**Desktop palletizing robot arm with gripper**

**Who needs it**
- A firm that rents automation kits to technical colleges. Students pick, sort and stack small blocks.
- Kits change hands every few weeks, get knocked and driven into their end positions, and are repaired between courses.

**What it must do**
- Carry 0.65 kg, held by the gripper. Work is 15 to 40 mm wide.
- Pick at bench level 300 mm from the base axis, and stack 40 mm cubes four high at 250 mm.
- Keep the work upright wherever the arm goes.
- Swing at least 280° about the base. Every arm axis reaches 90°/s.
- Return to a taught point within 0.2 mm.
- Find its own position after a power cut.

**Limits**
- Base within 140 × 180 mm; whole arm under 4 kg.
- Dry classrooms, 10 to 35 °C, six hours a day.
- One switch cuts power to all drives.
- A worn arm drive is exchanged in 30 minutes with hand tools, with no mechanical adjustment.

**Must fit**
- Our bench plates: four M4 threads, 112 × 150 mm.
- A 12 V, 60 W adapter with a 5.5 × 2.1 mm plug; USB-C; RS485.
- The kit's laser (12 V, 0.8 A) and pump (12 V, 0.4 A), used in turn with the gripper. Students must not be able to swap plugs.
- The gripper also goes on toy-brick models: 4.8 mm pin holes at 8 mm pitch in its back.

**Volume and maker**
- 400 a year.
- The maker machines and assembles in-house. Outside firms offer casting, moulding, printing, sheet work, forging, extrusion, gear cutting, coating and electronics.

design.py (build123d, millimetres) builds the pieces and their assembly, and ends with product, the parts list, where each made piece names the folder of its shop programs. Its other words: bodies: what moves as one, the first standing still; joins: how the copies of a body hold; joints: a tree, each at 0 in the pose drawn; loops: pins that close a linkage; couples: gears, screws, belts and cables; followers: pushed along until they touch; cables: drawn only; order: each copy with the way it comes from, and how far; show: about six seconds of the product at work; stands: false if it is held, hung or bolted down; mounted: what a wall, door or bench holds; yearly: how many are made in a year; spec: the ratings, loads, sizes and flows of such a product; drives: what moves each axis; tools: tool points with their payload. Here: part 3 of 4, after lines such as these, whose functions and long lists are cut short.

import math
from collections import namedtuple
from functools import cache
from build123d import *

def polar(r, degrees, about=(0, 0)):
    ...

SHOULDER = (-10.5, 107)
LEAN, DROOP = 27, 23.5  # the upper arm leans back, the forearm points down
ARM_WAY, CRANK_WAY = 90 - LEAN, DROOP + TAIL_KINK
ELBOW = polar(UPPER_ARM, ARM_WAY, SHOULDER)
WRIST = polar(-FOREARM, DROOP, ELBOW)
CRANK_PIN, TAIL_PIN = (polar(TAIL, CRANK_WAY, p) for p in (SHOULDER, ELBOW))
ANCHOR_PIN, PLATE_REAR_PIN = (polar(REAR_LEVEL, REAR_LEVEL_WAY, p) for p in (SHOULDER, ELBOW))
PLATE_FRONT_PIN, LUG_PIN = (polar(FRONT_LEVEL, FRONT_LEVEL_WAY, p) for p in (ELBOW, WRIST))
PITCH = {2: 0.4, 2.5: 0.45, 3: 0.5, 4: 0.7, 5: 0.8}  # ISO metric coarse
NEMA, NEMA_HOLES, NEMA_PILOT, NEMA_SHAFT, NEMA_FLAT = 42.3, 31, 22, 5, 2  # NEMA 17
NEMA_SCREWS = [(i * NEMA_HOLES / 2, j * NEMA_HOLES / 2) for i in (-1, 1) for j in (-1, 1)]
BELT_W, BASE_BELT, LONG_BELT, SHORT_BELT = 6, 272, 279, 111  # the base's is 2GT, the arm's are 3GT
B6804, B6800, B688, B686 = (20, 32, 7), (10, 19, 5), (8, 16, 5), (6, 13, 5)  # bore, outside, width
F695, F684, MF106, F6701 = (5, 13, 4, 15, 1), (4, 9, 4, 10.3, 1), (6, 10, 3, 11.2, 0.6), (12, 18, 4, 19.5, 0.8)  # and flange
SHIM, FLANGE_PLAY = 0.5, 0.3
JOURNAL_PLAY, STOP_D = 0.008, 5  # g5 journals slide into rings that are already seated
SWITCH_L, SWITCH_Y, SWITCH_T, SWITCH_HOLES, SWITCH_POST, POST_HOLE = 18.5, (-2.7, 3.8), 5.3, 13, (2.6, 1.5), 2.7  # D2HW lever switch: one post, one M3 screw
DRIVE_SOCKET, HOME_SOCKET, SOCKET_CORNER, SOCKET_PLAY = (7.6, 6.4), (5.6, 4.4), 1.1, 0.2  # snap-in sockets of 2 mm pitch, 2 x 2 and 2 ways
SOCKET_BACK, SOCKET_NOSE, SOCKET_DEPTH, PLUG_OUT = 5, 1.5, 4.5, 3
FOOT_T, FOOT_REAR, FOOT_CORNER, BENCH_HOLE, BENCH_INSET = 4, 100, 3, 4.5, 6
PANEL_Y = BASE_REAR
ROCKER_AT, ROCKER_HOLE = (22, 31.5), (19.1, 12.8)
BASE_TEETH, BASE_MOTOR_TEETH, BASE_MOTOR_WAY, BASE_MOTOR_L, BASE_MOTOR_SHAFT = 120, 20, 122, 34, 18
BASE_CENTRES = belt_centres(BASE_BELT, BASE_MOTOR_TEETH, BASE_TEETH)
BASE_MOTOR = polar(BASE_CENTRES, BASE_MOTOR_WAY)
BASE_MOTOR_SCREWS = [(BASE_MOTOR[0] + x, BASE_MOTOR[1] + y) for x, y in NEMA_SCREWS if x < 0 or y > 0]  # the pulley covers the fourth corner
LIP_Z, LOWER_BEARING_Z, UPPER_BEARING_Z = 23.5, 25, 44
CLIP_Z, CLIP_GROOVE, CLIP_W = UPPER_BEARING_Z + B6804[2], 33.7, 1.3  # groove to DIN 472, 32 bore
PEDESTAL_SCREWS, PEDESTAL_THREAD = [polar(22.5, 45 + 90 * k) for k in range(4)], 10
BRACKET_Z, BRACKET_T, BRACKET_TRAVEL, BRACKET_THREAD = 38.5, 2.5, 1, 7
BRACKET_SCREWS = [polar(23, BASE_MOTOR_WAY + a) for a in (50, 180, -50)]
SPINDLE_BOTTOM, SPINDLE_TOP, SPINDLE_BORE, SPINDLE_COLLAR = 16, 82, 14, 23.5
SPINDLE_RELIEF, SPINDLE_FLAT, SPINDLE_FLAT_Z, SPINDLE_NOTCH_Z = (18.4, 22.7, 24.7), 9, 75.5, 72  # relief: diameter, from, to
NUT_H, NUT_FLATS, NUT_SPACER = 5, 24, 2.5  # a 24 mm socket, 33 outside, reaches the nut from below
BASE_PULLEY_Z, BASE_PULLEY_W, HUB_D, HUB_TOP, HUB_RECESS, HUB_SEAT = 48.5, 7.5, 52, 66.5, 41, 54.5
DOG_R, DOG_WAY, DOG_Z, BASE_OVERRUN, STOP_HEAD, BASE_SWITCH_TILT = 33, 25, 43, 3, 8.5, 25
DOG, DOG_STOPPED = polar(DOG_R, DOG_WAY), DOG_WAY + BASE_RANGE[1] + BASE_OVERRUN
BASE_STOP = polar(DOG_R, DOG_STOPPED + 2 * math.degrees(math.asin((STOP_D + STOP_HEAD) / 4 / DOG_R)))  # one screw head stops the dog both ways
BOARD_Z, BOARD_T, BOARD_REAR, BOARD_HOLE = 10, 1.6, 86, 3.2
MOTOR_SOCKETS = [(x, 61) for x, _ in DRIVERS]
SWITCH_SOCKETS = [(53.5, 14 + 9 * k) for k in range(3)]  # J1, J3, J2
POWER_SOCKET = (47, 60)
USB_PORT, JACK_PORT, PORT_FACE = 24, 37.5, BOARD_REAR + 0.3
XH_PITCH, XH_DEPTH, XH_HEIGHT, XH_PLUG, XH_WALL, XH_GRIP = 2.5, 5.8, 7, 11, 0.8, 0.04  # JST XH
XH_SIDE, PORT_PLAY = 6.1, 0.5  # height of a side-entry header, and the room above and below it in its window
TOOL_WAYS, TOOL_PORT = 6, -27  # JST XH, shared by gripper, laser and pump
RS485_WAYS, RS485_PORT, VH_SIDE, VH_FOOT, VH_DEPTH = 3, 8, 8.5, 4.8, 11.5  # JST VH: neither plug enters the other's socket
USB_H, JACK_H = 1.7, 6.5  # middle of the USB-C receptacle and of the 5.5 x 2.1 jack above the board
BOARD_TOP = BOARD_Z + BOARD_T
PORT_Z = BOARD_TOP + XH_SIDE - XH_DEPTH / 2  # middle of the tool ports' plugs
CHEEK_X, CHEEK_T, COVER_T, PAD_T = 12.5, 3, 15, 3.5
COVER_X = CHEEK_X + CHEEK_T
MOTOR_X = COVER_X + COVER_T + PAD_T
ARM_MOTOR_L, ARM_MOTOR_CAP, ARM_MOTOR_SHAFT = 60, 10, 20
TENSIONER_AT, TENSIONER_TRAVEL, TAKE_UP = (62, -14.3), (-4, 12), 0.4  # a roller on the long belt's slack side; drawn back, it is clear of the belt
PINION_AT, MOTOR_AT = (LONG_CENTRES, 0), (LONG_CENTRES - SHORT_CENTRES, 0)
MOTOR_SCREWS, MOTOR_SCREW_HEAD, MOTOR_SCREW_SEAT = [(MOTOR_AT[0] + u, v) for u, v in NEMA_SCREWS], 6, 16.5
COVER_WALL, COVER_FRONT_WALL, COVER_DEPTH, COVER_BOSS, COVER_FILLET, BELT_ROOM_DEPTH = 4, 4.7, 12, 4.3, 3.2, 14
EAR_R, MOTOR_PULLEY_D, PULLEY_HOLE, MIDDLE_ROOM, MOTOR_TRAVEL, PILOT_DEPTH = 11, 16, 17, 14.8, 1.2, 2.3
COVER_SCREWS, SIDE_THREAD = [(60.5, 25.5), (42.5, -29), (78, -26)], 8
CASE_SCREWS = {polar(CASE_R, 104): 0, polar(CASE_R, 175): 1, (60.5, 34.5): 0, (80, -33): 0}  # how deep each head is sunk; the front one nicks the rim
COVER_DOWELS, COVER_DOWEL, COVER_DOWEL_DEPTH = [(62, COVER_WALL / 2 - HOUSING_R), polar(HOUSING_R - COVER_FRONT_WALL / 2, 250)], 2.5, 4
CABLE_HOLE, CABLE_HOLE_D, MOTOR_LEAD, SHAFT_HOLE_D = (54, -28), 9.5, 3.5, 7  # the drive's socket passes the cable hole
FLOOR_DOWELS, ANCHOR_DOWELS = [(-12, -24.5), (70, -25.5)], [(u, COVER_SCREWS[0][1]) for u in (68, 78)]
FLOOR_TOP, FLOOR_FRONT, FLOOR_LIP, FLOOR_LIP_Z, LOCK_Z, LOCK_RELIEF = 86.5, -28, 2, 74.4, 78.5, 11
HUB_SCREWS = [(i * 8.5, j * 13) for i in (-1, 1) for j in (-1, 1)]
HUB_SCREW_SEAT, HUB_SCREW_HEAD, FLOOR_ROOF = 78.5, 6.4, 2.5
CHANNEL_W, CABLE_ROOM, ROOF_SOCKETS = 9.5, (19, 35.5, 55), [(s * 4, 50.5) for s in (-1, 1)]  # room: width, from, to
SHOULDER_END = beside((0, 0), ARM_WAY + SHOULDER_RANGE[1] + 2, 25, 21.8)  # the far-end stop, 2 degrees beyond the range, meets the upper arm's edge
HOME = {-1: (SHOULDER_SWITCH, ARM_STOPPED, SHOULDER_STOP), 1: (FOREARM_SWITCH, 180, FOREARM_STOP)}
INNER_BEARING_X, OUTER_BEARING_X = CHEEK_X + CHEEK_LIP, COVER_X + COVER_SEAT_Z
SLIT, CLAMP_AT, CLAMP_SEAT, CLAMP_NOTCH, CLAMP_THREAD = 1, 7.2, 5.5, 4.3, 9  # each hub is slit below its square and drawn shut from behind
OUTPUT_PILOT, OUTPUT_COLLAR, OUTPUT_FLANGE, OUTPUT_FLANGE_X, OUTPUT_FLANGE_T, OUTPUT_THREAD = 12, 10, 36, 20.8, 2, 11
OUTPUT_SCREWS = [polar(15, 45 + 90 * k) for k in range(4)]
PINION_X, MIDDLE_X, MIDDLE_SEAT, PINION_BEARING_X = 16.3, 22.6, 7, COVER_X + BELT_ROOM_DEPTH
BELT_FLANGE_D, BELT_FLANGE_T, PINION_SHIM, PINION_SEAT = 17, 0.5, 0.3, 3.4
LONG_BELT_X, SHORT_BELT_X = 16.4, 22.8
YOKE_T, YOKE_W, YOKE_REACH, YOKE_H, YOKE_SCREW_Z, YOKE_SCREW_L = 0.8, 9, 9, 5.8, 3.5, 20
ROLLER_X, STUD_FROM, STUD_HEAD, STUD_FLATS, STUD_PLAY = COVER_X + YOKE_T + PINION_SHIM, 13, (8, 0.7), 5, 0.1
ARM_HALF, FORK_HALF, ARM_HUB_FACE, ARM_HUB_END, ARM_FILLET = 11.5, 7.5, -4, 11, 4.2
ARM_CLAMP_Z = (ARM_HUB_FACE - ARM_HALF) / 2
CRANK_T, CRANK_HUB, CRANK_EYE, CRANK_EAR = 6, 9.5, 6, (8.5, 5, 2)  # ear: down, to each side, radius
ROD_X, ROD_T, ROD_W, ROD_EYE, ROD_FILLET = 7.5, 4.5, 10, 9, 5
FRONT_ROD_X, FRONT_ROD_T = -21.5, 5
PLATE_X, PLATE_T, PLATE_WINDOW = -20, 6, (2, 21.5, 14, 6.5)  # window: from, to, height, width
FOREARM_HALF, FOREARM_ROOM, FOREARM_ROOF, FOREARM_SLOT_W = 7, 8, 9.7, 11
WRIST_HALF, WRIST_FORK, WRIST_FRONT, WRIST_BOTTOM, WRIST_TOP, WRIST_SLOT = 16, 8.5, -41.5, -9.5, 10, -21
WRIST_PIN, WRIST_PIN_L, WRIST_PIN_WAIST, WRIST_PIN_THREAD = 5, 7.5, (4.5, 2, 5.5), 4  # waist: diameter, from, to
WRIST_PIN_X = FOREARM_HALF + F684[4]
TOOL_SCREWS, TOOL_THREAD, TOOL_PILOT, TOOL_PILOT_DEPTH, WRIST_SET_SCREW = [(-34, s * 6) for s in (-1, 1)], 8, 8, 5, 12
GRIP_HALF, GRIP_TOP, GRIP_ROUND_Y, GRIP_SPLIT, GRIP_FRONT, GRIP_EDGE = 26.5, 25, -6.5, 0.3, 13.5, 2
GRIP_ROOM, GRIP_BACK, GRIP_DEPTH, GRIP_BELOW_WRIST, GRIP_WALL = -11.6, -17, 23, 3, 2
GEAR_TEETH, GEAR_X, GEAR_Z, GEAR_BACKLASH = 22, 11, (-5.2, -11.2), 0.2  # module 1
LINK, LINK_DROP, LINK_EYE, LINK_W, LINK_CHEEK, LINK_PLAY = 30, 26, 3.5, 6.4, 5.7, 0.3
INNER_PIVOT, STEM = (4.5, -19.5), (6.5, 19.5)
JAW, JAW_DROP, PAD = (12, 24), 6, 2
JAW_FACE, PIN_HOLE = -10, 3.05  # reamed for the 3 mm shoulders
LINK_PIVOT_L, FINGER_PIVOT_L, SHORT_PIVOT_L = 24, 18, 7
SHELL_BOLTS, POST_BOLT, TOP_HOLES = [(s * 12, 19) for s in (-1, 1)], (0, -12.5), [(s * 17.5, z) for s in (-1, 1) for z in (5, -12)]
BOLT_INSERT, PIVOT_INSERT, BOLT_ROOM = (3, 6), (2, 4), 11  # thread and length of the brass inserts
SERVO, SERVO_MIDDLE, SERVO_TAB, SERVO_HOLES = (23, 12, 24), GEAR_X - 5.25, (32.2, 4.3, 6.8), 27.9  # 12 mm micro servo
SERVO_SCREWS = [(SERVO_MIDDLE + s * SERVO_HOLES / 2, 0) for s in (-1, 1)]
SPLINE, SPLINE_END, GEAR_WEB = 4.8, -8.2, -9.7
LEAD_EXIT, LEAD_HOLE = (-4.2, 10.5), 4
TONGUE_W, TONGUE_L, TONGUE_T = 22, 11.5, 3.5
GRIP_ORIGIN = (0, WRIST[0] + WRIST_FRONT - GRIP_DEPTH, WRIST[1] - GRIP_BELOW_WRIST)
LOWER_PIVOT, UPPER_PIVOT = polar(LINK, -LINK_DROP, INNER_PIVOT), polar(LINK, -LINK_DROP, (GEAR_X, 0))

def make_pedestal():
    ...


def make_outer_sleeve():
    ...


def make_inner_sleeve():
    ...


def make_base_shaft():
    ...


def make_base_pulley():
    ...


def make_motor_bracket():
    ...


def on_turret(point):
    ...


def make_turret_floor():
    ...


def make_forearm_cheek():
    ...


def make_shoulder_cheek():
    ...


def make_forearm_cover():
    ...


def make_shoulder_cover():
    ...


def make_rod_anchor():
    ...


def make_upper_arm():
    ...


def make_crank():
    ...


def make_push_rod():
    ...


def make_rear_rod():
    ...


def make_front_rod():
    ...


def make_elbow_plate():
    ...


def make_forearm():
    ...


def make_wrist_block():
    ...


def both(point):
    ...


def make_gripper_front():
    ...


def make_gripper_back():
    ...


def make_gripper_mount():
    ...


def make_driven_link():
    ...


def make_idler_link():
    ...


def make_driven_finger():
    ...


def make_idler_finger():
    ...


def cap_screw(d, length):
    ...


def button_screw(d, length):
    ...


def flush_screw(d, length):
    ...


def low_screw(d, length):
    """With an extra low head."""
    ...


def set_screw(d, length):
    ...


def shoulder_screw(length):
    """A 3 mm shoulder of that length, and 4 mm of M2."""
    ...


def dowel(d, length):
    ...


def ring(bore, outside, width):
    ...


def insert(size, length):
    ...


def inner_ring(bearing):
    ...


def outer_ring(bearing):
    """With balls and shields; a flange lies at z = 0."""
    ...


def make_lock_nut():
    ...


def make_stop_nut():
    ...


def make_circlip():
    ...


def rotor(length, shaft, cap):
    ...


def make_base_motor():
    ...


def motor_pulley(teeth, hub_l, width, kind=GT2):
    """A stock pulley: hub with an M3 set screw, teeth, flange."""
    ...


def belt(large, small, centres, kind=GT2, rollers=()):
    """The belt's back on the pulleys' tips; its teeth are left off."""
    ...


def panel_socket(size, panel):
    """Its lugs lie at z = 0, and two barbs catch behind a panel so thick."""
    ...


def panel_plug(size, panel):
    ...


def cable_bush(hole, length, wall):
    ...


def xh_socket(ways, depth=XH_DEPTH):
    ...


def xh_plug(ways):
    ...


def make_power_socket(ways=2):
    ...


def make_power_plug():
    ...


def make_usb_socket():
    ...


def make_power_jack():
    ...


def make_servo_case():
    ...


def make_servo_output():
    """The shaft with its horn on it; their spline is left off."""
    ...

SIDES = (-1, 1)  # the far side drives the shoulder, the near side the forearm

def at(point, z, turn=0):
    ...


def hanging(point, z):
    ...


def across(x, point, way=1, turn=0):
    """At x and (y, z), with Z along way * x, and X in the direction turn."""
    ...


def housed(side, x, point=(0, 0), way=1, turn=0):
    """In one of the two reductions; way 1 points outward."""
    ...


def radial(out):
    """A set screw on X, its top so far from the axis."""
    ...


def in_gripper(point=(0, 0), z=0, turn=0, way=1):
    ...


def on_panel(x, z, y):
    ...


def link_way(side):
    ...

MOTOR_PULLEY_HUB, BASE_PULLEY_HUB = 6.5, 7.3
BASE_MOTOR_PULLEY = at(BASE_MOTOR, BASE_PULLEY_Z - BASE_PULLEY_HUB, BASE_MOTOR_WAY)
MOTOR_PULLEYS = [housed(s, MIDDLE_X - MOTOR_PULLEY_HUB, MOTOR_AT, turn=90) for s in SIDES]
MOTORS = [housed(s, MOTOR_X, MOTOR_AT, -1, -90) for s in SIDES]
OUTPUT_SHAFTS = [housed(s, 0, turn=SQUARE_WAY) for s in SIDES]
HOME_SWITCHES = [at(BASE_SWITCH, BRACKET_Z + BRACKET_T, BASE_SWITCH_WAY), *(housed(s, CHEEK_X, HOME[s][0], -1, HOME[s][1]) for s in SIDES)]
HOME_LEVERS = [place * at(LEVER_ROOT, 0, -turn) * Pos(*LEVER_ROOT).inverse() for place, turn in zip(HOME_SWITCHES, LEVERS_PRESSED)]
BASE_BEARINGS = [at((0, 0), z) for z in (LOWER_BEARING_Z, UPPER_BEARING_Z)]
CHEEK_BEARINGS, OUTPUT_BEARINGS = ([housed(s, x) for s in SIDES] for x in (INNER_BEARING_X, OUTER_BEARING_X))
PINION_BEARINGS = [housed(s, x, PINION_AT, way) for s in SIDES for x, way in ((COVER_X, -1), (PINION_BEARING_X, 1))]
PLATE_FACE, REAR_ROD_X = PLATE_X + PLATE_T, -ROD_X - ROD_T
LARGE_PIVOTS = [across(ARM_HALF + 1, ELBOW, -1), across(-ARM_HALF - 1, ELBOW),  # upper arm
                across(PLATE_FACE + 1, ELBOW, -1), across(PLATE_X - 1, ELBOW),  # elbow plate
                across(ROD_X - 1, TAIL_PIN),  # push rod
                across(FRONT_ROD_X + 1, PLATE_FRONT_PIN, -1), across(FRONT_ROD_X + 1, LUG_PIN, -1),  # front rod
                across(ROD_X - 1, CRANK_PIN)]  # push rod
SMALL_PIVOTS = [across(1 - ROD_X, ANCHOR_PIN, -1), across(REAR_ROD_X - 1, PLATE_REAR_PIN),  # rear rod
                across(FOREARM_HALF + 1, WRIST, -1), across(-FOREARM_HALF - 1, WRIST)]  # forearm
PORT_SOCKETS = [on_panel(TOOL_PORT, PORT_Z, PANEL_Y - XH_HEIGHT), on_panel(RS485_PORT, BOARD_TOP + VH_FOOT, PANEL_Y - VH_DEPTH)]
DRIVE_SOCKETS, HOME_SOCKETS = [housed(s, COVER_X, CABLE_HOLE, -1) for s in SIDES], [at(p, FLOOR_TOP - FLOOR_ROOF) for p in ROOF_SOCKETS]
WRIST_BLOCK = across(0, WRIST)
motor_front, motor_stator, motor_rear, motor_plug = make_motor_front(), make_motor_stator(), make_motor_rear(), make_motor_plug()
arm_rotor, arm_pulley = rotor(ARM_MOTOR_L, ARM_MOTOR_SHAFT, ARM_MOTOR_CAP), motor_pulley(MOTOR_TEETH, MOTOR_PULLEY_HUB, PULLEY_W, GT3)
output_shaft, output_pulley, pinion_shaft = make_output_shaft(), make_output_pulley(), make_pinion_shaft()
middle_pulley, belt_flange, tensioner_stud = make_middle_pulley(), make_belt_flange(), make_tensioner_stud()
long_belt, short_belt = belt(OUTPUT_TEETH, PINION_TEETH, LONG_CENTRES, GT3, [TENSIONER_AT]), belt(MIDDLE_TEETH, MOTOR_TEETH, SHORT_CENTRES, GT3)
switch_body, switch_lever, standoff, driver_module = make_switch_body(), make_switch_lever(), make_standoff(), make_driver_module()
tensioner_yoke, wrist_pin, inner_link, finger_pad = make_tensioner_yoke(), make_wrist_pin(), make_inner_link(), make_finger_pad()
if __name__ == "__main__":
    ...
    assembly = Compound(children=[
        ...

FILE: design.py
        *[at(p, BOARD_TOP) * xh_plug(4) for p in MOTOR_SOCKETS],  # Motor lead plug
        *[at(p, BOARD_TOP, 90) * xh_socket(2) for p in SWITCH_SOCKETS],  # Switch socket
        *[at(p, BOARD_TOP, 90) * xh_plug(2) for p in SWITCH_SOCKETS],  # Switch lead plug
        at(POWER_SOCKET, BOARD_TOP) * make_power_socket(),  # Power socket-1
        at(POWER_SOCKET, BOARD_TOP) * make_power_plug(),  # Power lead plug-1
        PORT_SOCKETS[0] * xh_socket(TOOL_WAYS, XH_SIDE),  # Tool socket-1
        PORT_SOCKETS[1] * make_power_socket(RS485_WAYS),  # RS485 socket-1
        PORT_SOCKETS[0] * xh_plug(TOOL_WAYS),  # Tool plug-1
        on_panel(USB_PORT, BOARD_TOP + USB_H, PORT_FACE) * make_usb_socket(),  # USB socket-1
        on_panel(JACK_PORT, BOARD_TOP + JACK_H, PORT_FACE) * make_power_jack(),  # Power jack-1
        Location() * make_pedestal(),  # Pedestal-1
        *[hanging(p, 0) * flush_screw(4, 12) for p in PEDESTAL_SCREWS],  # Pedestal screw
        *[place * outer_ring(B6804) for place in BASE_BEARINGS],  # Base bearing outer
        *[place * inner_ring(B6804) for place in BASE_BEARINGS],  # Base bearing inner
        at((0, 0), LOWER_BEARING_Z + B6804[2]) * make_outer_sleeve(),  # Outer sleeve-1
        at((0, 0), LOWER_BEARING_Z + B6804[2]) * make_inner_sleeve(),  # Inner sleeve-1
        at((0, 0), CLIP_Z) * make_circlip(),  # Circlip-1
        Location() * make_base_shaft(),  # Base shaft-1
        Location() * make_base_pulley(),  # Base pulley-1
        at(DOG, DOG_Z) * dowel(STOP_D, 12),  # Home dog-1
        at((0, 0), LOWER_BEARING_Z - NUT_SPACER) * ring(20.1, SPINDLE_COLLAR, NUT_SPACER),  # Nut spacer-1
        at((0, 0), LOWER_BEARING_Z - NUT_SPACER - NUT_H) * make_lock_nut(),  # Bearing nut-1
        at((0, 0), BRACKET_Z) * make_motor_bracket(),  # Motor bracket-1
        *[at(p, BRACKET_Z + BRACKET_T) * button_screw(3, 8) for p in BRACKET_SCREWS],  # Bracket screw
        at(BASE_MOTOR, BRACKET_Z) * make_base_motor(),  # Base motor stator-1
        at(BASE_MOTOR, BRACKET_Z, BASE_MOTOR_WAY) * rotor(BASE_MOTOR_L, BASE_MOTOR_SHAFT, 8),  # Base motor rotor-1
        *[at(p, BRACKET_Z + BRACKET_T) * button_screw(3, 6) for p in BASE_MOTOR_SCREWS],  # Base motor screw
        BASE_MOTOR_PULLEY * motor_pulley(BASE_MOTOR_TEETH, BASE_PULLEY_HUB, BASE_PULLEY_W),  # Base motor pulley-1
        BASE_MOTOR_PULLEY * Pos(Z=BASE_PULLEY_HUB / 2) * radial(NEMA_FLAT + 4) * set_screw(3, 4),  # Pulley set screw-1
        at((0, 0), BASE_PULLEY_Z + 0.7, BASE_MOTOR_WAY) * belt(BASE_TEETH, BASE_MOTOR_TEETH, BASE_CENTRES),  # Base belt-1
        at(BASE_STOP, BRACKET_Z + BRACKET_T) * cap_screw(5, 10),  # Stop screw-1
        hanging(BASE_STOP, BRACKET_Z) * make_stop_nut(),  # Stop nut-1
        *[housed(s, COVER_X, HOME[s][2], -1) * dowel(STOP_D, 8) for s in SIDES],  # Stop pin
        housed(-1, COVER_X, SHOULDER_END, -1) * dowel(STOP_D, 8),  # Stop pin-3
        *[place * switch_body for place in HOME_SWITCHES],  # Home switch
        *[place * switch_lever for place in HOME_LEVERS],  # Home switch lever
        *[place * at((SWITCH_HOLES / 2, 0), SWITCH_T) * button_screw(3, 8) for place in HOME_SWITCHES],  # Switch screw
        Location() * make_turret_floor(),  # Turret floor-1
        *[at(p, HUB_SCREW_SEAT) * cap_screw(3, 20) for p in HUB_SCREWS],  # Hub screw
        Pos(0, -SPINDLE_FLAT - 20, LOCK_Z) * Rot(X=90) * cap_screw(3, 20),  # Lock screw-1
        *[housed(s, COVER_X, p, -1) * dowel(3, 8) for s in SIDES for p in FLOOR_DOWELS],  # Floor dowel
        across(-CHEEK_X, SHOULDER) * make_shoulder_cheek(),  # Shoulder cheek-1
        across(CHEEK_X, SHOULDER) * make_forearm_cheek(),  # Forearm cheek-1
        *[housed(s, CHEEK_X + sunk, p, -1) * flush_screw(2, 8) for s in SIDES for p, sunk in CASE_SCREWS.items()],  # Case screw
        across(0, SHOULDER) * make_rod_anchor(),  # Rod anchor-1
        *[housed(s, COVER_X, p, -1) * dowel(3, 8) for s in SIDES for p in ANCHOR_DOWELS],  # Anchor dowel
        across(-COVER_X, SHOULDER) * make_shoulder_cover(),  # Shoulder cover-1
        across(COVER_X, SHOULDER) * make_forearm_cover(),  # Forearm cover-1
        *[housed(s, CHEEK_X + 0.5, p) * dowel(COVER_DOWEL, 6) for s in SIDES for p in COVER_DOWELS],  # Cover dowel
        *[housed(s, COVER_X + COVER_T, p) * flush_screw(3, 25) for s in SIDES for p in COVER_SCREWS],  # Cover screw
        *[housed(s, COVER_X + COVER_T, CABLE_HOLE) * cable_bush(CABLE_HOLE_D, COVER_T - COVER_DEPTH, (CABLE_HOLE_D - MOTOR_LEAD) / 2) for s in SIDES],  # Cover bush
        *[place * panel_socket(DRIVE_SOCKET, CHEEK_T) for place in DRIVE_SOCKETS],  # Drive socket
        *[place * panel_plug(DRIVE_SOCKET, CHEEK_T) for place in DRIVE_SOCKETS],  # Drive plug
        *[place * panel_socket(HOME_SOCKET, FLOOR_ROOF) for place in HOME_SOCKETS],  # Home socket
        *[place * panel_plug(HOME_SOCKET, FLOOR_ROOF) for place in HOME_SOCKETS],  # Home plug
        at((0, 0), SPINDLE_BOTTOM) * ring(SPINDLE_BORE - 2, SPINDLE_BORE - 0.1, SPINDLE_NOTCH_Z - SPINDLE_BOTTOM),  # Shaft liner-1
        *[place * motor_front for place in MOTORS],  # Arm motor front
        *[place * motor_stator for place in MOTORS],  # Arm motor stator
        *[place * motor_rear for place in MOTORS],  # Arm motor rear
        *[place * Rot(Z=180) * arm_rotor for place in MOTORS],  # Arm motor rotor
        *[place * motor_plug for place in MOTORS],  # Motor plug
        *[housed(s, COVER_X + MOTOR_SCREW_SEAT, p, -1) * cap_screw(3, 6) for s in SIDES for p in MOTOR_SCREWS],  # Arm motor screw
        *[place * arm_pulley for place in MOTOR_PULLEYS],  # Arm motor pulley
        *[place * Pos(Z=MOTOR_PULLEY_HUB / 2) * radial(NEMA_FLAT + 4) * set_screw(3, 4) for place in MOTOR_PULLEYS],  # Pulley set screw
        *[housed(s, 0, PINION_AT) * pinion_shaft for s in SIDES],  # Pinion shaft
        *[housed(s, MIDDLE_X, PINION_AT) * middle_pulley for s in SIDES],  # Middle pulley
        *[housed(s, PINION_X, PINION_AT, -1) * belt_flange for s in SIDES],  # Belt flange
        *[housed(s, COVER_X, PINION_AT) * ring(6.1, 7.2, PINION_SHIM) for s in SIDES],  # Pinion shim
        *[place * outer_ring(MF106) for place in PINION_BEARINGS],  # Pinion bearing outer
        *[place * inner_ring(MF106) for place in PINION_BEARINGS],  # Pinion bearing inner
        *[housed(s, 0, TENSIONER_AT) * tensioner_stud for s in SIDES],  # Tensioner stud

        *[housed(s, ROLLER_X, TENSIONER_AT) * outer_ring(B686) for s in SIDES],  # Tensioner bearing outer
        *[housed(s, ROLLER_X, TENSIONER_AT) * inner_ring(B686) for s in SIDES],  # Tensioner bearing inner
        *[housed(s, ROLLER_X - PINION_SHIM, TENSIONER_AT) * ring(6.1, 7.2, PINION_SHIM) for s in SIDES],  # Tensioner spacer
        *[housed(s, COVER_X, TENSIONER_AT) * tensioner_yoke for s in SIDES],  # Tensioner yoke
        *[housed(s, COVER_X + YOKE_SCREW_Z, TENSIONER_AT) * radial(YOKE_REACH + YOKE_SCREW_L) * set_screw(3, YOKE_SCREW_L) for s in SIDES],  # Jack screw
        *[housed(s, CHEEK_X, TENSIONER_AT, -1) * ring(3.2, 9, 0.8) for s in SIDES],  # Tensioner washer
        *[housed(s, CHEEK_X - 0.8, TENSIONER_AT, -1) * button_screw(3, 8) for s in SIDES],  # Tensioner screw
        *[place * output_shaft for place in OUTPUT_SHAFTS],  # Output shaft
        *[place * output_pulley for place in OUTPUT_SHAFTS],  # Output pulley
        *[place * at(p, OUTPUT_FLANGE_X + OUTPUT_FLANGE_T) * cap_screw(3, 6) for place in OUTPUT_SHAFTS for p in OUTPUT_SCREWS],  # Flange screw
        *[place * outer_ring(B6800) for place in CHEEK_BEARINGS],  # Cheek bearing outer
        *[place * inner_ring(B6800) for place in CHEEK_BEARINGS],  # Cheek bearing inner
        *[place * outer_ring(B688) for place in OUTPUT_BEARINGS],  # Output bearing outer
        *[place * inner_ring(B688) for place in OUTPUT_BEARINGS],  # Output bearing inner
        *[housed(s, OUTER_BEARING_X + B688[2]) * ring(5.3, 10, 1) for s in SIDES],  # Shaft washer
        *[housed(s, OUTER_BEARING_X + B688[2] + 1) * button_screw(5, 10) for s in SIDES],  # Shaft screw
        *[across(s * (SHORT_BELT_X + BELT_W / 2) - BELT_W / 2, on_turret(PINION_AT), 1, 180) * short_belt for s in SIDES],  # Motor belt
        *[across(s * (LONG_BELT_X + BELT_W / 2) - BELT_W / 2, SHOULDER) * long_belt for s in SIDES],  # Output belt
        across(0, SHOULDER, 1, ARM_WAY) * make_upper_arm(),  # Upper arm-1
        across(ARM_HALF, SHOULDER, -1) * outer_ring(F6701),  # Arm bearing outer-1
        across(ARM_HALF, SHOULDER, -1) * inner_ring(F6701),  # Arm bearing inner-1
        across(0, SHOULDER, 1, CRANK_WAY) * make_crank(),  # Crank-1
        *[Pos(x, *on_turret((CLAMP_SEAT, -CLAMP_AT))) * Rot(X=-90) * cap_screw(3, 12) for x in (ARM_CLAMP_Z, CRANK_T / 2)],  # Clamp screw
        across(ROD_X, CRANK_PIN, 1, ARM_WAY) * make_push_rod(),  # Push rod-1
        across(REAR_ROD_X, ANCHOR_PIN, 1, ARM_WAY) * make_rear_rod(),  # Rear rod-1
        across(0, ELBOW, 1, DROOP) * make_forearm(),  # Forearm-1
        across(PLATE_X, ELBOW) * make_elbow_plate(),  # Elbow plate-1
        across(FRONT_ROD_X - FRONT_ROD_T, LUG_PIN, 1, DROOP) * make_front_rod(),  # Front rod-1
        WRIST_BLOCK * make_wrist_block(),  # Wrist block-1
        *[place * outer_ring(F695) for place in LARGE_PIVOTS],  # Large pivot outer
        *[place * inner_ring(F695) for place in LARGE_PIVOTS],  # Large pivot inner
        *[place * outer_ring(F684) for place in SMALL_PIVOTS],  # Small pivot outer
        *[place * inner_ring(F684) for place in SMALL_PIVOTS],  # Small pivot inner
        *[across(s * FOREARM_HALF, ELBOW, s) * ring(5.1, 7.4, 1.5) for s in (1, -1)],  # Elbow spacer
        *[LARGE_PIVOTS[k] * Pos(Z=-SHIM) * ring(5.1, 7.4, SHIM) for k in (2, 4, 5, 6, 7)],  # Large shim
        SMALL_PIVOTS[0] * Pos(Z=-SHIM) * ring(4.1, 5.6, SHIM),  # Small shim-1
        SMALL_PIVOTS[1] * Pos(Z=-2 * SHIM) * ring(4.1, 5.6, 2 * SHIM),  # Rod spacer-1
        across(ARM_HALF + 1, ELBOW) * cap_screw(5, 12),  # Elbow screw-1
        across(PLATE_X - 1, ELBOW, -1) * cap_screw(5, 20),  # Plate screw-1
        *[LARGE_PIVOTS[k] * Pos(Z=F695[2]) * cap_screw(5, 10) for k in (4, 5, 6)],  # Rod screw
        LARGE_PIVOTS[7] * Pos(Z=F695[2]) * low_screw(5, 10),  # Crank screw-1
        *[place * Pos(Z=F684[2]) * low_screw(4, 10) for place in SMALL_PIVOTS[:2]],  # Rear rod screw
        *[across(s * WRIST_PIN_X, WRIST, s) * wrist_pin for s in (1, -1)],  # Wrist pin
        *[across(s * WRIST_SET_SCREW, WRIST, 1, s * 90) * radial(WRIST_PIN_WAIST[0] / 2 + 3) * set_screw(3, 3) for s in (1, -1)],  # Wrist set screw
        in_gripper() * make_gripper_mount(),  # Gripper mount-1
        *[WRIST_BLOCK * Pos(x, WRIST_TOP + TONGUE_T, z) * Rot(X=-90) * button_screw(3, 10) for x, z in TOOL_SCREWS],  # Tool screw
        in_gripper() * make_gripper_back(),  # Gripper back-1
        in_gripper() * make_gripper_front(),  # Gripper front-1
        *[in_gripper(p, 3 - GRIP_DEPTH, way=-1) * cap_screw(3, 30) for p in SHELL_BOLTS],  # Gripper screw
        in_gripper(POST_BOLT, GRIP_BACK + 3.3, way=-1) * cap_screw(3, 20),  # Post screw-1
        in_gripper() * make_servo_case(),  # Servo case-1
        in_gripper((GEAR_X, 0), 0, link_way(1)) * make_servo_output(),  # Servo output-1
        *[in_gripper(p, SERVO_TAB[1], way=-1) * button_screw(2.2, 7) for p in SERVO_SCREWS],  # Servo screw
        in_gripper((GEAR_X, 0), GEAR_WEB, way=-1) * button_screw(2.5, 6),  # Horn screw-1
        in_gripper((GEAR_X, 0), 0, link_way(1)) * make_driven_link(),  # Driven link-1
        in_gripper((-GEAR_X, 0), 0, link_way(-1)) * make_idler_link(),  # Idler link-1
        in_gripper((GRIP_HALF - GRIP_WALL, LEAD_EXIT[0]), LEAD_EXIT[1]) * Rot(Y=-90) * cable_bush(LEAD_HOLE, GRIP_WALL, 0.6),  # Lead grommet-1
        *[in_gripper(p, 0, link_way(s)) * inner_link for s, p in zip(SIDES, both(INNER_PIVOT))],  # Inner link
        in_gripper(both(LOWER_PIVOT)[0]) * make_idler_finger(),  # Idler finger-1
        in_gripper(LOWER_PIVOT) * make_driven_finger(),  # Driven finger-1
        *[in_gripper((s * (LOWER_PIVOT[0] + JAW_FACE), LOWER_PIVOT[1] - JAW_DROP - JAW[1] / 2), -GRIP_DEPTH / 2) * Rot(Y=-90 * s) * finger_pad for s in SIDES],  # Finger pad
        *[in_gripper(p, GRIP_SPLIT, way=-1) * insert(*BOLT_INSERT) for p in SHELL_BOLTS + [POST_BOLT]],  # Bolt insert
        *[in_gripper(p, GRIP_SPLIT, way=-1) * insert(*PIVOT_INSERT) for p in both(INNER_PIVOT)],  # Pivot insert
        *[in_gripper(p, LINK_CHEEK - GRIP_DEPTH) * insert(*PIVOT_INSERT) for p in both(LOWER_PIVOT)],  # Pivot insert
        *[in_gripper(p, -LINK_CHEEK - LINK_PLAY) * insert(*PIVOT_INSERT) for p in both(UPPER_PIVOT)],  # Pivot insert
        in_gripper((-GEAR_X, 0), GRIP_ROOM) * insert(*PIVOT_INSERT),  # Pivot insert-7
        *[in_gripper(p, GRIP_SPLIT - LINK_PIVOT_L, way=-1) * shoulder_screw(LINK_PIVOT_L) for p in both(INNER_PIVOT)],  # Link pivot
        *[in_gripper(p, LINK_CHEEK - GRIP_DEPTH + FINGER_PIVOT_L) * shoulder_screw(FINGER_PIVOT_L) for p in both(LOWER_PIVOT)],  # Finger pivot
        *[in_gripper(p, SHORT_PIVOT_L - LINK_CHEEK - LINK_PLAY) * shoulder_screw(SHORT_PIVOT_L) for p in both(UPPER_PIVOT)],  # Short pivot
        in_gripper((-GEAR_X, 0), GRIP_ROOM + SHORT_PIVOT_L) * shoulder_screw(SHORT_PIVOT_L),  # Short pivot-3
    ])


# ---------------------------------------------------------------- the product

ALLOY, STEEL, NYLON = "aluminium 6061-T6", "steel C45", "PA12"
DARK, SILVER, WHITE, PRINTED = "#55585c anodised aluminium", "aluminium", "white paint", "white plastic"
ARM_MOTOR = "stepper motor NEMA 17, 60 long, 12 V 1.2 A, 0.55 N m"
BASE_STEPPER = "stepper motor NEMA 17, 34 long, 12 V 1.3 A, 0.3 N m"
MICRO_SERVO = "steel-geared micro bus servo with torque limit, 5 V 1.3 A, 0.6 N m"
LEVER_SWITCH = "sealed long-stroke lever switch D2HW with leads, 12 V 2 A"
BRIGHT = ("Shaft screw", "Shaft washer", "Rod screw", "Elbow screw", "Plate screw", "Lock screw", "Cover screw", "Case screw",
          "Tool screw", "Gripper screw", "Post screw", "Tensioner screw")  # A2 stainless where they show
CABLE_BEND = 3.2  # diameters
PAYLOAD = 0.65  # kg


def made(finish, *names, material=ALLOY):
    return {name: {"folder": name.lower().replace(" ", "_"), "material": material, "finish": finish} for name in names}


def standard(size, *names):
    return {name: {"bought": size, **({"finish": "stainless steel"} if name in BRIGHT else {})} for name in names}


def unit(name, finish, grams, material="mild steel S235", **more):
    return {"bought": name, "finish": finish, "material": material, "grams": grams, **more}


def flanged(name, size, bearing, grams):
    label = f"flanged ball bearing {size}ZZ {bearing[0]}x{bearing[1]}x{bearing[2]}"
    return {f"{name} {part}": unit(label, "steel", round(grams * share, 2), "bearing steel 100Cr6") for part, share in (("outer", 0.7), ("inner", 0.3))}


def thread(size, start, end, male=False):
    return {"male": male, "d": size, "pitch": PITCH.get(size, 1), "from": list(start), "to": list(end)}


def low_head(d, length):
    return unit(f"extra low head socket screw M{d} x {length}", "stainless steel", round(0.07 * d * d, 1), "stainless steel 304",
                threads=[thread(d, (0, 0, 0), (0, 0, -length), True)])


def pivot_screw(length):
    return unit(f"shoulder screw 3 x {length}, M2", "stainless steel", round(0.3 + 0.055 * length, 1), "stainless steel 304",
                threads=[thread(2, (0, 0, -length), (0, 0, -length - 4), True)])


def connector(name, grams, finish="white plastic"):
    return unit(name, finish, grams, "PA6")


def c(name, *numbers):
    """Copies of one piece."""
    return [f"{name}-{n}" for n in numbers or (1,)]


def upto(name, last, first=1):
    return c(name, *range(first, last + 1))


def rings(name, number):
    return c(f"{name} outer", number) + c(f"{name} inner", number)


def joined(kind, holder, *copies):
    return [[copy, holder, kind] for group in copies for copy in group]


def hinge(name, on, moves, where, axis=(1, 0, 0), **more):
    return {"name": name, "type": "hinge", "on": on, "moves": moves, "at": list(where), "axis": list(axis), **more}


def pin(first, second, where, axis=(1, 0, 0)):
    return {"between": [first, second], "at": list(where), "axis": list(axis)}


def gripper_point(point, z=-GRIP_DEPTH / 2):
    return GRIP_ORIGIN[0] + point[0], GRIP_ORIGIN[1] - z, GRIP_ORIGIN[2] + point[1]


def put(copies, way=None, travel=30, **more):
    return {"put": copies, **({"from": list(way), "travel": travel} if way else {}), **more}


def group(name, *steps):
    return {"group": name, "steps": list(steps)}


def cable(d, finish, *route, bend=CABLE_BEND):
    """Straight runs between corners (body, x, y, z), each bent to so many diameters."""
    points = [Vector(p[1:]) for p in route]
    runs = [b - a for a, b in zip(points, points[1:])]
    marks = [(route[0][0], points[0], runs[0])]
    for (body, *_), corner, before, after in zip(route[1:], points[1:], runs, runs[1:]):
        back = bend * d * math.tan(math.radians(before.get_angle(after) / 2))
        marks += [(body, corner - before.normalized() * back, before), (body, corner + after.normalized() * back, after)]
    marks.append((route[-1][0], points[-1], runs[-1]))
    return {"d": d, "finish": finish, "through": [[body, [round(v, 2) for v in p], [round(v, 4) for v in way.normalized()]] for body, p, way in marks]}


def draped(d, finish, *route):
    """A free cable that sweeps through points (body, x, y, z)."""
    points = [Vector(p[1:]) for p in route]
    runs = [(b - a).normalized() for a, b in zip(points, points[1:])]
    ways = [(a + b).normalized() for a, b in zip(runs[:1] + runs, runs + runs[-1:])]
    return {"d": d, "finish": finish, "through": [[p[0], list(p[1:]), [round(v, 4) for v in way]] for p, way in zip(route, ways)]}


def on(body, *points):
    return [(body, *p) for p in points]


def into_plug(socket, height, plug=XH_PLUG):
    return on("base", (*socket, height), (*socket, BOARD_TOP + plug))


def service_loop(x, z, r):
    """From the foot of the J1 shaft out of the pedestal's window, then lying free: along the foot plate, up, and back round the front."""
    return [(x, -r, z), *((*polar(r, way), height) for way, height in ((-130, z), (-170, z), (-170, 29), (-130, 29), (-90, 29), (-50, 29)))]


def motor_lead(side):
    """From the plug under the motor, through the cover's grommet, to the socket in the cheek."""
    y, z = on_turret(CABLE_HOLE)
    return cable(MOTOR_LEAD, "black rubber", *on("turret", (side * (MOTOR_X + ARM_MOTOR_L - ARM_MOTOR_CAP - 0.5), y, z + 1.5), (side * MOTOR_X, y, z),
                                                (side * (COVER_X + SOCKET_BACK), y, z)))


def drive_harness(side, socket, r, *to_the_board):
    """From the plug in the turret floor, along its channel and down the J1 shaft; the two lie one above the other."""
    (y, z), down, out = on_turret(CABLE_HOLE), -2.5 * side, 7.6 + 1.7 * side
    return cable(3, "black rubber",
                 *on("turret", (side * (CHEEK_X - SOCKET_NOSE - PLUG_OUT), y, z + side), (-1.8 * side, y, z + 2.2 * side), (0, down, z + 2 * side)),
                 *on("base", (0, down, out), *service_loop(0, out, r), *to_the_board), *into_plug(socket, 34.5), bend=3)


def switch_tail(place, straight=7):
    """Where a home switch's lead leaves it, and a point straight on from there."""
    return [tuple((place * Pos(-SWITCH_L / 2 - out, 0, SWITCH_T / 2)).position) for out in (0, straight)]


def switch_lead(side):
    n, socket = (3 + side) // 2, ROOF_SOCKETS[side > 0]
    plug = FLOOR_TOP + SOCKET_NOSE + PLUG_OUT
    tail, over = (switch_tail(HOME_SWITCHES[n], 3.2), plug + 7.2) if side > 0 else (switch_tail(HOME_SWITCHES[n]), plug + 11)
    bow = [(socket[0] + 3.6, socket[1] - 8.1, over)] * (side > 0)
    return cable(2, "red plastic", *on("turret", *tail, *bow, (*socket, over), (*socket, plug)))


def switch_harness(side, socket, r, *to_the_board):
    (x, y), lane = ROOF_SOCKETS[side > 0], 3.5 * side
    return cable(2, "red plastic", *on("turret", (x, y, FLOOR_TOP - FLOOR_ROOF - SOCKET_BACK), (x, y, 71.5), (lane, 25, 71.5), (lane, 13, 76), (lane, 0, 76)),
                 *on("base", (lane, 0, 5.5), *service_loop(lane, 5.5, r), *to_the_board), *into_plug(socket, 31))


def reduction(side):
    """One arm drive. It is built in its open cover, closed with its cheek and tensioned on the bench, and goes on as a unit."""
    n, name, out, inward = (3 + side) // 2, "shoulder" if side < 0 else "forearm", (side, 0, 0), (-side, 0, 0)
    motor = [f"Arm motor {part}-{n}" for part in ("front", "stator", "rear", "rotor")]
    return group(
        f"{name} drive", put(c(f"{name.title()} cover")), put(rings("Output bearing", n), inward), put(rings("Pinion bearing", 2 * n), inward),
        group(f"{name} motor", put(motor), put(c("Arm motor pulley", n), inward), put(c("Pulley set screw", n + 1), (0, 0, 1))),
        put([f"@{name} motor"], out),
        # the belts are endless and are looped on slack, not wound; the motor is drawn forward in its slots before its screws are tightened
        put(upto("Arm motor screw", 4 * n, 4 * n - 3), inward),
        group(f"{name} pinion", put(c("Pinion shaft", n)), put(c("Middle pulley", n), out)),
        put([f"@{name} pinion"], inward), put(c("Motor belt", n), in_place="wound"),
        group(f"{name} output", put(c("Output shaft", n)), put(c("Output pulley", n), inward), put(upto("Flange screw", 4 * n, 4 * n - 3), out)),
        put([f"@{name} output"], inward), put(c("Shaft washer", n), out), put(c("Shaft screw", n), out),
        put(c("Output belt", n), in_place="wound"), put(c("Belt flange", n), inward), put(c("Pinion shim", n), inward),
        # the lead's socket goes through the cover's hole and snaps into the cheek; the split grommet follows
        put(c("Motor plug", n), (0, 0, -1)), put(c("Cover bush", n), out),
        group(f"{name} cheek", put(c(f"{name.title()} cheek")), put(rings("Cheek bearing", n), out), put(rings("Pinion bearing", 2 * n - 1), out),
              put(c("Cover dowel", 2 * n - 1, 2 * n) + c("Drive socket", n), out), put(c("Stop pin", n) + c("Stop pin", 3) * (side < 0), inward),
              group(f"{name} tensioner", put(c("Tensioner stud", n)), put(rings("Tensioner bearing", n), inward), put(c("Tensioner spacer", n), inward),
                    put(c("Tensioner yoke", n), inward)),
              put([f"@{name} tensioner"], out), put(c("Tensioner washer", n), inward), put(c("Tensioner screw", n), inward),
              put(c("Home switch", n + 1) + c("Home switch lever", n + 1), inward), put(c("Switch screw", n + 1), inward)),
        # The cover lies open side up, and the cheek comes down on it with the roller drawn back. The jack screw then pushes the roller in
        # until the belt, plucked through the window, sounds 535 Hz (75 N), and the tensioner screw, open to a straight driver, locks it.
        put([f"@{name} cheek"], inward), put(upto("Case screw", 4 * n, 4 * n - 3), inward), put(c("Jack screw", n), (0, 1, 0)), put(c("Drive plug", n), inward))


def reduction_bodies(n):
    rotor_parts = c("Arm motor rotor", n) + c("Arm motor pulley", n) + c("Pulley set screw", n + 1)
    pinion_parts = c("Pinion shaft", n) + c("Middle pulley", n) + c("Belt flange", n) + c("Pinion shim", n) + c("Pinion bearing inner", 2 * n - 1, 2 * n)
    output_parts = (c("Output shaft", n) + c("Output pulley", n) + upto("Flange screw", 4 * n, 4 * n - 3) + c("Cheek bearing inner", n) + c("Output bearing inner", n)
                    + c("Shaft washer", n) + c("Shaft screw", n) + c("Clamp screw", n))
    return rotor_parts, pinion_parts, output_parts


(SHOULDER_ROTOR, SHOULDER_PINION, SHOULDER_OUTPUT), (FOREARM_ROTOR, FOREARM_PINION, FOREARM_OUTPUT) = reduction_bodies(1), reduction_bodies(2)
AXES, PORT_NAMES = ("base", "shoulder", "forearm"), ("Tool", "RS485")
PORTS = [f"{name} socket-1" for name in PORT_NAMES]
ABOVE, BELOW, NEAR, FAR, FRONT, REAR = (0, 0, 1), (0, 0, -1), (1, 0, 0), (-1, 0, 0), (0, -1, 0), (0, 1, 0)
MOTOR_THREADS = [thread(3, (*p, 0), (*p, -4.5)) for p in NEMA_SCREWS]
WINDOW_AT = (PLATE_X + PLATE_T / 2, ELBOW[0] + 12, ELBOW[1] + PLATE_WINDOW[2])
ROCKER_TABS = [(ROCKER_AT[0] + s * 3.5, PANEL_Y - 15.5, ROCKER_AT[1] + 2.4) for s in (-1, 1)]
TOOL_PLUG_AT = (TOOL_PORT, PANEL_Y - XH_HEIGHT + XH_PLUG, PORT_Z)
SERVO_END = on("wrist", gripper_point((SERVO_MIDDLE + SERVO[0] / 2, LEAD_EXIT[0]), LEAD_EXIT[1] + 1.5), gripper_point((GRIP_HALF - 1, LEAD_EXIT[0]), LEAD_EXIT[1]))
SLEEVED = [*on("wrist", (31, -162, 157.5), (34.5, -158, 162), (36, -149, 170), (33, -130, 181)),
           *on("elbow plate", (25, -116.5, 198.5), (12, -90, 212.5), (0, -57, 221), (-6, -28, 229.5), (-9.5, 6, 234), (-10.3, 38, 236), (-11.5, 53, 236.8), WINDOW_AT)]
HANGING = [*on("elbow plate", (-23, 68, 236.5), (-25, 85, 231), (-16, 103, 200), (-15, 112, 177), (-15, 125, 154), (-15, 144, 132)),
           *on("base", (-15, 169, 112), (-15, 185, 95), (-18, 205, 65), (-25, 212, 28), (TOOL_PLUG_AT[0], 185, 4), (TOOL_PLUG_AT[0], 145, 6),
               (TOOL_PLUG_AT[0], 105, TOOL_PLUG_AT[2]), TOOL_PLUG_AT)]

product = {
    "name": "Desktop palletizing arm with gripper",
    "yearly": 400,
    "pieces": {
        **made(DARK, "Foot plate", "Base shell", "Base pulley"),
        **made(SILVER, "Turret floor", "Shoulder cheek", "Forearm cheek", "Shoulder cover", "Forearm cover", "Rod anchor", "Crank",
               "Pedestal", "Outer sleeve", "Inner sleeve", "Motor bracket", "Output pulley", "Middle pulley"),
        **made(WHITE, "Upper arm", "Forearm", "Push rod", "Rear rod", "Front rod", "Elbow plate", "Wrist block"),
        **made("blackened steel", "Base shaft", "Output shaft", "Pinion shaft", "Tensioner stud", material=STEEL),
        **made("stainless steel", "Wrist pin", material="stainless steel 303"),
        **made("black paint", "Port panel", material="aluminium 5052-H32"),
        **made("stainless steel", "Belt flange", "Tensioner yoke", material="stainless steel 304"),
        **made(PRINTED, "Gripper front", "Gripper back", "Gripper mount", "Driven link", "Idler link", "Inner link", "Driven finger", "Idler finger", material=NYLON),
        **made("black rubber", "Finger pad", material="rubber"),
        **made("green plastic", "Controller board", material="FR4"),
        **standard("ISO10642 M2x8", "Case screw"), **standard("ISO10642 M3x10", "Shell screw"), **standard("ISO10642 M3x25", "Cover screw"),
        **standard("ISO10642 M4x12", "Pedestal screw"),
        **standard("ISO7380 M2.5x6", "Horn screw"), **standard("ISO7380 M3x5", "Panel screw", "Board screw"), **standard("ISO7380 M3x6", "Base motor screw"),
        **standard("ISO7380 M3x8", "Bracket screw", "Tensioner screw", "Switch screw"), **standard("ISO7380 M3x10", "Tool screw"), **standard("ISO7380 M5x10", "Shaft screw"),
        **standard("ISO4762 M3x6", "Flange screw", "Arm motor screw"), **standard("ISO4762 M3x12", "Clamp screw"),
        **standard("ISO4762 M3x20", "Hub screw", "Lock screw", "Post screw"), **standard("ISO4762 M3x30", "Gripper screw"),
        **standard("ISO4762 M5x10", "Rod screw", "Stop screw"), **standard("ISO7040 M5", "Stop nut"),
        **standard("ISO4762 M5x12", "Elbow screw"), **standard("ISO4762 M5x20", "Plate screw"),
        **standard("ISO4026 M3x3", "Wrist set screw"), **standard("ISO4026 M3x4", "Pulley set screw"), **standard(f"ISO4026 M3x{YOKE_SCREW_L}", "Jack screw"),
        **standard("TAPPING 2.2x7", "Servo screw"), **standard("ISO7089 M5", "Shaft washer"),
        **standard("ISO2338 2.5x6", "Cover dowel"), **standard("ISO2338 3x8", "Floor dowel", "Anchor dowel"), **standard("ISO2338 5x8", "Stop pin"), **standard("ISO2338 5x12", "Home dog"),
        **standard("INSERT M3x6", "Bolt insert"), **standard("INSERT M2x4", "Pivot insert"),
        "Crank screw": low_head(5, 10), "Rear rod screw": low_head(4, 10),
        **standard("BEARING 6804", "Base bearing outer", "Base bearing inner"), **standard("BEARING 688", "Output bearing outer", "Output bearing inner"),
        **standard("BEARING 6800", "Cheek bearing outer", "Cheek bearing inner"), **standard("BEARING 686", "Tensioner bearing outer", "Tensioner bearing inner"),
        **flanged("Pinion bearing", "MF106", MF106, 0.8), **flanged("Arm bearing", "F6701", F6701, 3.4),
        **flanged("Large pivot", "F695", F695, 2.6), **flanged("Small pivot", "F684", F684, 1.1),
        "Power switch": {"bought": "SWITCH rocker"},
        "Standoff": unit("hexagon standoff M3 x 6, male and female", "brass", 1, "brass C360",
                         threads=[thread(3, (0, 0, 0), (0, 0, -3.5), True), thread(3, (0, 0, BOARD_Z - FOOT_T), (0, 0, BOARD_Z - FOOT_T - 4.5))]),
        "Circlip": unit("internal circlip without lugs, constant section 2.4 x 1.15, for a 32 bore", "blackened steel", 2, "spring steel", flexible=True),
        "Bearing nut": unit("thin hexagon nut M20 x 1, 24 across flats", "steel", 7, threads=[thread(20, (0, 0, 0), (0, 0, NUT_H))]),
        "Nut spacer": unit("bearing spacer ring 20 x 23.5 x 2.5", "steel", 2.3),
        "Pinion shim": unit("bearing shim 6 x 7.2 x 0.3", "steel", 0.03),
        "Large shim": unit("bearing shim 5 x 7.4 x 0.5", "steel", 0.1),
        "Small shim": unit("bearing shim 4 x 5.6 x 0.5", "steel", 0.05),
        "Elbow spacer": unit("bearing spacer ring 5 x 7.4 x 1.5", "steel", 0.3),
        "Rod spacer": unit("bearing spacer ring 4 x 5.6 x 1", "steel", 0.1),
        "Tensioner spacer": unit("bearing shim 6 x 7.2 x 0.3", "steel", 0.03),
        "Tensioner washer": unit("wide washer DIN 9021 M3", "zinc steel", 0.35),
        "Base motor stator": unit(BASE_STEPPER, "black paint", 175, threads=MOTOR_THREADS),
        "Base motor rotor": unit(BASE_STEPPER, "steel", 45),
        "Arm motor front": unit(ARM_MOTOR, SILVER, 35, "aluminium A380", threads=MOTOR_THREADS),
        "Arm motor stator": unit(ARM_MOTOR, "black paint", 270),
        "Arm motor rear": unit(ARM_MOTOR, SILVER, 35, "aluminium A380"),
        "Arm motor rotor": unit(ARM_MOTOR, "steel", 110),
        "Motor plug": connector("keyed six-way motor plug with hood, 2 A", 3, "black plastic"),
        "Base motor pulley": unit("timing pulley 2GT, 20 teeth, bore 5", SILVER, 6, ALLOY, threads=[thread(3, (NEMA_SHAFT / 2, 0, BASE_PULLEY_HUB / 2), (MOTOR_PULLEY_D / 2, 0, BASE_PULLEY_HUB / 2))]),
        "Arm motor pulley": unit("timing pulley 3GT, 14 teeth, bore 5", SILVER, 5, ALLOY, threads=[thread(3, (NEMA_SHAFT / 2, 0, MOTOR_PULLEY_HUB / 2), (MOTOR_PULLEY_D / 2, 0, MOTOR_PULLEY_HUB / 2))]),
        "Base belt": unit(f"timing belt {BASE_BELT}-2GT-6", "black rubber", 2.2, "rubber"),
        "Output belt": unit(f"timing belt {LONG_BELT}-3GT-6", "black rubber", 4.2, "rubber"),
        "Motor belt": unit(f"timing belt {SHORT_BELT}-3GT-6", "black rubber", 1.7, "rubber"),
        "Home switch": connector(LEVER_SWITCH, 1, "black plastic"),
        "Home switch lever": unit(LEVER_SWITCH, "stainless steel", 0.1, "stainless steel 304"),
        "Cover bush": unit("split strain-relief grommet, 9.5 hole, for a 3.5 lead", "black rubber", 0.3, "rubber"),
        "Drive socket": connector("keyed snap-in socket, 2 x 2 ways at 2 mm, 2 A", 0.5, "black plastic"),
        "Drive plug": connector("keyed plug, 2 x 2 ways at 2 mm, 2 A", 0.3, "black plastic"),
        "Home socket": connector("keyed snap-in socket, 2 ways at 2 mm, 2 A", 0.3, "black plastic"),
        "Home plug": connector("keyed plug, 2 ways at 2 mm, 2 A", 0.1, "black plastic"),
        "Lead grommet": unit("strain-relief grommet, 4 hole, for a 2.8 lead", "black rubber", 0.05, "rubber"),
        "Shaft liner": connector("nylon tube 14 x 12, cable sleeve", 2.6, "black plastic"),
        "Stepper driver": unit("stepper driver module TMC2209, 12 V 2 A, with heat sink and sockets", "blue plastic", 4, "FR4"),
        "Motor socket": connector("JST XH header, 4 ways, 3 A", 0.4), "Motor lead plug": connector("JST XH plug, 4 ways, 3 A", 0.4),
        "Switch socket": connector("JST XH header, 2 ways, 3 A", 0.2), "Switch lead plug": connector("JST XH plug, 2 ways, 3 A", 0.2),
        "Power socket": connector("JST VH header, 2 ways, 10 A", 0.6), "Power lead plug": connector("JST VH plug, 2 ways, 10 A", 0.8),
        "Tool socket": connector(f"JST XH side-entry header, {TOOL_WAYS} ways, 3 A", 0.5),
        "RS485 socket": connector(f"JST VH side-entry header, {RS485_WAYS} ways, 10 A", 0.9),
        "Tool plug": connector(f"JST XH plug, {TOOL_WAYS} ways, 3 A", 0.6),
        "USB socket": unit("USB-C receptacle", "stainless steel", 0.8, "stainless steel 304"),
        "Power jack": connector("DC jack 5.5 x 2.1 for boards, 12 V 5 A", 1.5, "black plastic"),
        "Servo case": connector(MICRO_SERVO, 19.5, "black plastic"),
        "Servo output": unit(MICRO_SERVO, "steel", 1.5, threads=[thread(2.5, (0, 0, SPLINE_END), (0, 0, SPLINE_END + 6))]),
        "Link pivot": pivot_screw(LINK_PIVOT_L), "Finger pivot": pivot_screw(FINGER_PIVOT_L), "Short pivot": pivot_screw(SHORT_PIVOT_L),
    },
    "bodies": {
        "base": c("Foot plate"),
        "base rotor": c("Base motor rotor") + c("Base motor pulley") + c("Pulley set screw"),
        "turret": [*c("Base bearing inner", 1, 2), *c("Inner sleeve"), *c("Base shaft"), *c("Base pulley"), *c("Home dog"), *c("Nut spacer"), *c("Bearing nut"),
                   *c("Turret floor"), *upto("Hub screw", 4), *c("Lock screw"), *upto("Floor dowel", 4), *c("Shoulder cheek"), *c("Forearm cheek"),
                   *upto("Case screw", 8), *c("Rod anchor"), *upto("Anchor dowel", 4), *c("Shoulder cover"), *c("Forearm cover"), *upto("Cover dowel", 4), *upto("Cover screw", 6),
                   *(copy for name in ("Arm motor front", "Arm motor stator", "Arm motor rear", "Motor plug", "Motor belt", "Output belt") for copy in c(name, 1, 2)),
                   *upto("Arm motor screw", 8), *upto("Pinion bearing outer", 4), *c("Cheek bearing outer", 1, 2), *c("Output bearing outer", 1, 2), *c("Stop pin", 1, 2, 3),
                   *(copy for part in ("stud", "bearing inner", "spacer", "yoke", "washer", "screw") for copy in c(f"Tensioner {part}", 1, 2)),
                   *(copy for name in ("Jack screw", "Cover bush", "Drive socket", "Drive plug", "Home socket", "Home plug") for copy in c(name, 1, 2)),
                   *c("Home switch", 2, 3), *c("Switch screw", 2, 3), *c("Shaft liner"), *c("Rear rod screw"), *c("Small shim"), *c("Small pivot inner")],
        "shoulder rotor": SHOULDER_ROTOR, "shoulder pinion": SHOULDER_PINION, "forearm rotor": FOREARM_ROTOR, "forearm pinion": FOREARM_PINION,
        "shoulder roller": c("Tensioner bearing outer", 1), "forearm roller": c("Tensioner bearing outer", 2),
        "upper arm": c("Upper arm") + SHOULDER_OUTPUT + c("Arm bearing outer") + c("Large pivot outer", 1, 2),
        "crank": c("Crank") + FOREARM_OUTPUT + c("Arm bearing inner") + c("Crank screw") + c("Large shim", 5) + c("Large pivot inner", 8),
        "push rod": c("Push rod") + c("Large pivot outer", 5, 8),
        "rear rod": c("Rear rod") + c("Small pivot outer", 1, 2),
        "forearm": [*c("Forearm"), *c("Elbow screw"), *c("Plate screw"), *c("Elbow spacer", 1, 2), *upto("Large pivot inner", 5), *c("Large shim", 1, 2),
                    *c("Rod screw"), *c("Small pivot outer", 3, 4)],
        "elbow plate": [*c("Elbow plate"), *c("Large pivot outer", 3, 4), *c("Rear rod screw", 2), *c("Rod spacer"), *c("Small pivot inner", 2),
                        *c("Rod screw", 2), *c("Large shim", 3), *c("Large pivot inner", 6)],
        "front rod": c("Front rod") + c("Large pivot outer", 6, 7),
        "wrist": [*c("Wrist block"), *c("Rod screw", 3), *c("Large shim", 4), *c("Large pivot inner", 7), *c("Wrist pin", 1, 2), *c("Wrist set screw", 1, 2),
                  *c("Small pivot inner", 3, 4), *c("Gripper mount"), *c("Tool screw", 1, 2), *c("Gripper back"), *c("Gripper front"),
                  *c("Gripper screw", 1, 2), *c("Post screw"), *c("Servo case"), *c("Servo screw", 1, 2), *c("Short pivot", 3), *c("Link pivot", 1, 2),
                  *upto("Bolt insert", 3), *c("Pivot insert", 1, 2, 7), *c("Lead grommet")],
        "driven link": c("Driven link") + c("Servo output") + c("Horn screw"),
        "idler link": c("Idler link"),
        **{f"{name} switch": c("Home switch lever", n) for n, name in enumerate(AXES, 1)},
        **{f"{name} inner link": c("Inner link", n) + c("Finger pivot", n) + c("Pivot insert", n + 2) for n, name in ((1, "idler"), (2, "driven"))},
        **{f"{name} finger": c(f"{name.title()} finger") + c("Finger pad", n) + c("Short pivot", n) + c("Pivot insert", n + 4)
           for n, name in ((1, "idler"), (2, "driven"))},
    },
    # Pivot screws, set screws, pulley screws, jack screws and the bearing nut go in with medium threadlocker.
    "joins": [
        # of the drivers only the socket strips are soldered, the modules plug into them
        *joined("solder", "Controller board-1", upto("Stepper driver", 3), upto("Motor socket", 3), upto("Switch socket", 3), c("Power socket"),
                PORTS, c("USB socket"), c("Power jack")),
        # plugs hold by their contacts and a small latch, and come off by hand
        *([f"{name} lead plug-{n}", f"{name} socket-{n}", "press"] for name, count in (("Motor", 3), ("Switch", 3), ("Power", 1)) for n in range(1, count + 1)),
        *([f"{name} plug-{n}", f"{name} socket-{n}", "press"] for name in ("Drive", "Home") for n in (1, 2)), ["Tool plug-1", "Tool socket-1", "press"],
        ["Power switch-1", "Port panel-1", "snap"], *joined("snap", "Turret floor-1", c("Home socket", 1, 2)),
        *joined("press", "Pedestal-1", c("Base bearing outer", 1, 2)),
        *joined("press", "Base shaft-1", c("Base pulley")), ["Shaft liner-1", "Base shaft-1", "glue"],
        *joined("press", "Base pulley-1", c("Home dog")), *joined("press", "Shoulder cheek-1", c("Stop pin", 3)),
        *joined("press", "Turret floor-1", upto("Floor dowel", 4)), *joined("press", "Rod anchor-1", upto("Anchor dowel", 4)),
        *(join for n, name in ((1, "Shoulder"), (2, "Forearm")) for join in (
            *joined("press", f"{name} cheek-1", c("Cheek bearing outer", n), c("Pinion bearing outer", 2 * n - 1), c("Cover dowel", 2 * n - 1, 2 * n), c("Stop pin", n)),
            [f"Drive socket-{n}", f"{name} cheek-1", "snap"],
            *joined("press", f"{name} cover-1", c("Output bearing outer", n), c("Pinion bearing outer", 2 * n), c("Cover bush", n)),
            *joined("press", f"Pinion shaft-{n}", c("Middle pulley", n)),
            [f"Pinion bearing inner-{2 * n - 1}", f"Pinion shaft-{n}", "press"],  # a push fit: the ring's own balls keep it in place
            *joined("press", f"Output shaft-{n}", c("Output bearing inner", n)),
            *joined("press", f"Arm motor rear-{n}", c("Motor plug", n)))),
        ["Upper arm-1", "Output shaft-1", "clamp"], ["Crank-1", "Output shaft-2", "clamp"],
        # of each pivot bearing only the outer ring is pressed; the inner one slides on its screw or pin
        *joined("press", "Upper arm-1", c("Arm bearing outer"), c("Large pivot outer", 1, 2)),
        *joined("press", "Elbow plate-1", c("Large pivot outer", 3, 4)),
        *joined("press", "Push rod-1", c("Large pivot outer", 5, 8)),
        *joined("press", "Front rod-1", c("Large pivot outer", 6, 7)),

        *joined("press", "Rear rod-1", c("Small pivot outer", 1, 2)),
        *joined("press", "Forearm-1", c("Small pivot outer", 3, 4)),
        # the knurled inserts are set hot
        *joined("press", "Gripper back-1", c("Pivot insert", 7)),
        *joined("press", "Gripper front-1", upto("Bolt insert", 3), c("Pivot insert", 1, 2), c("Lead grommet")),
        *([f"Pivot insert-{n}", holder, "press"] for n, holder in enumerate(c("Inner link", 1, 2) + c("Idler finger") + c("Driven finger"), 3)),
        ["Finger pad-1", "Idler finger-1", "glue"], ["Finger pad-2", "Driven finger-1", "glue"],
    ],
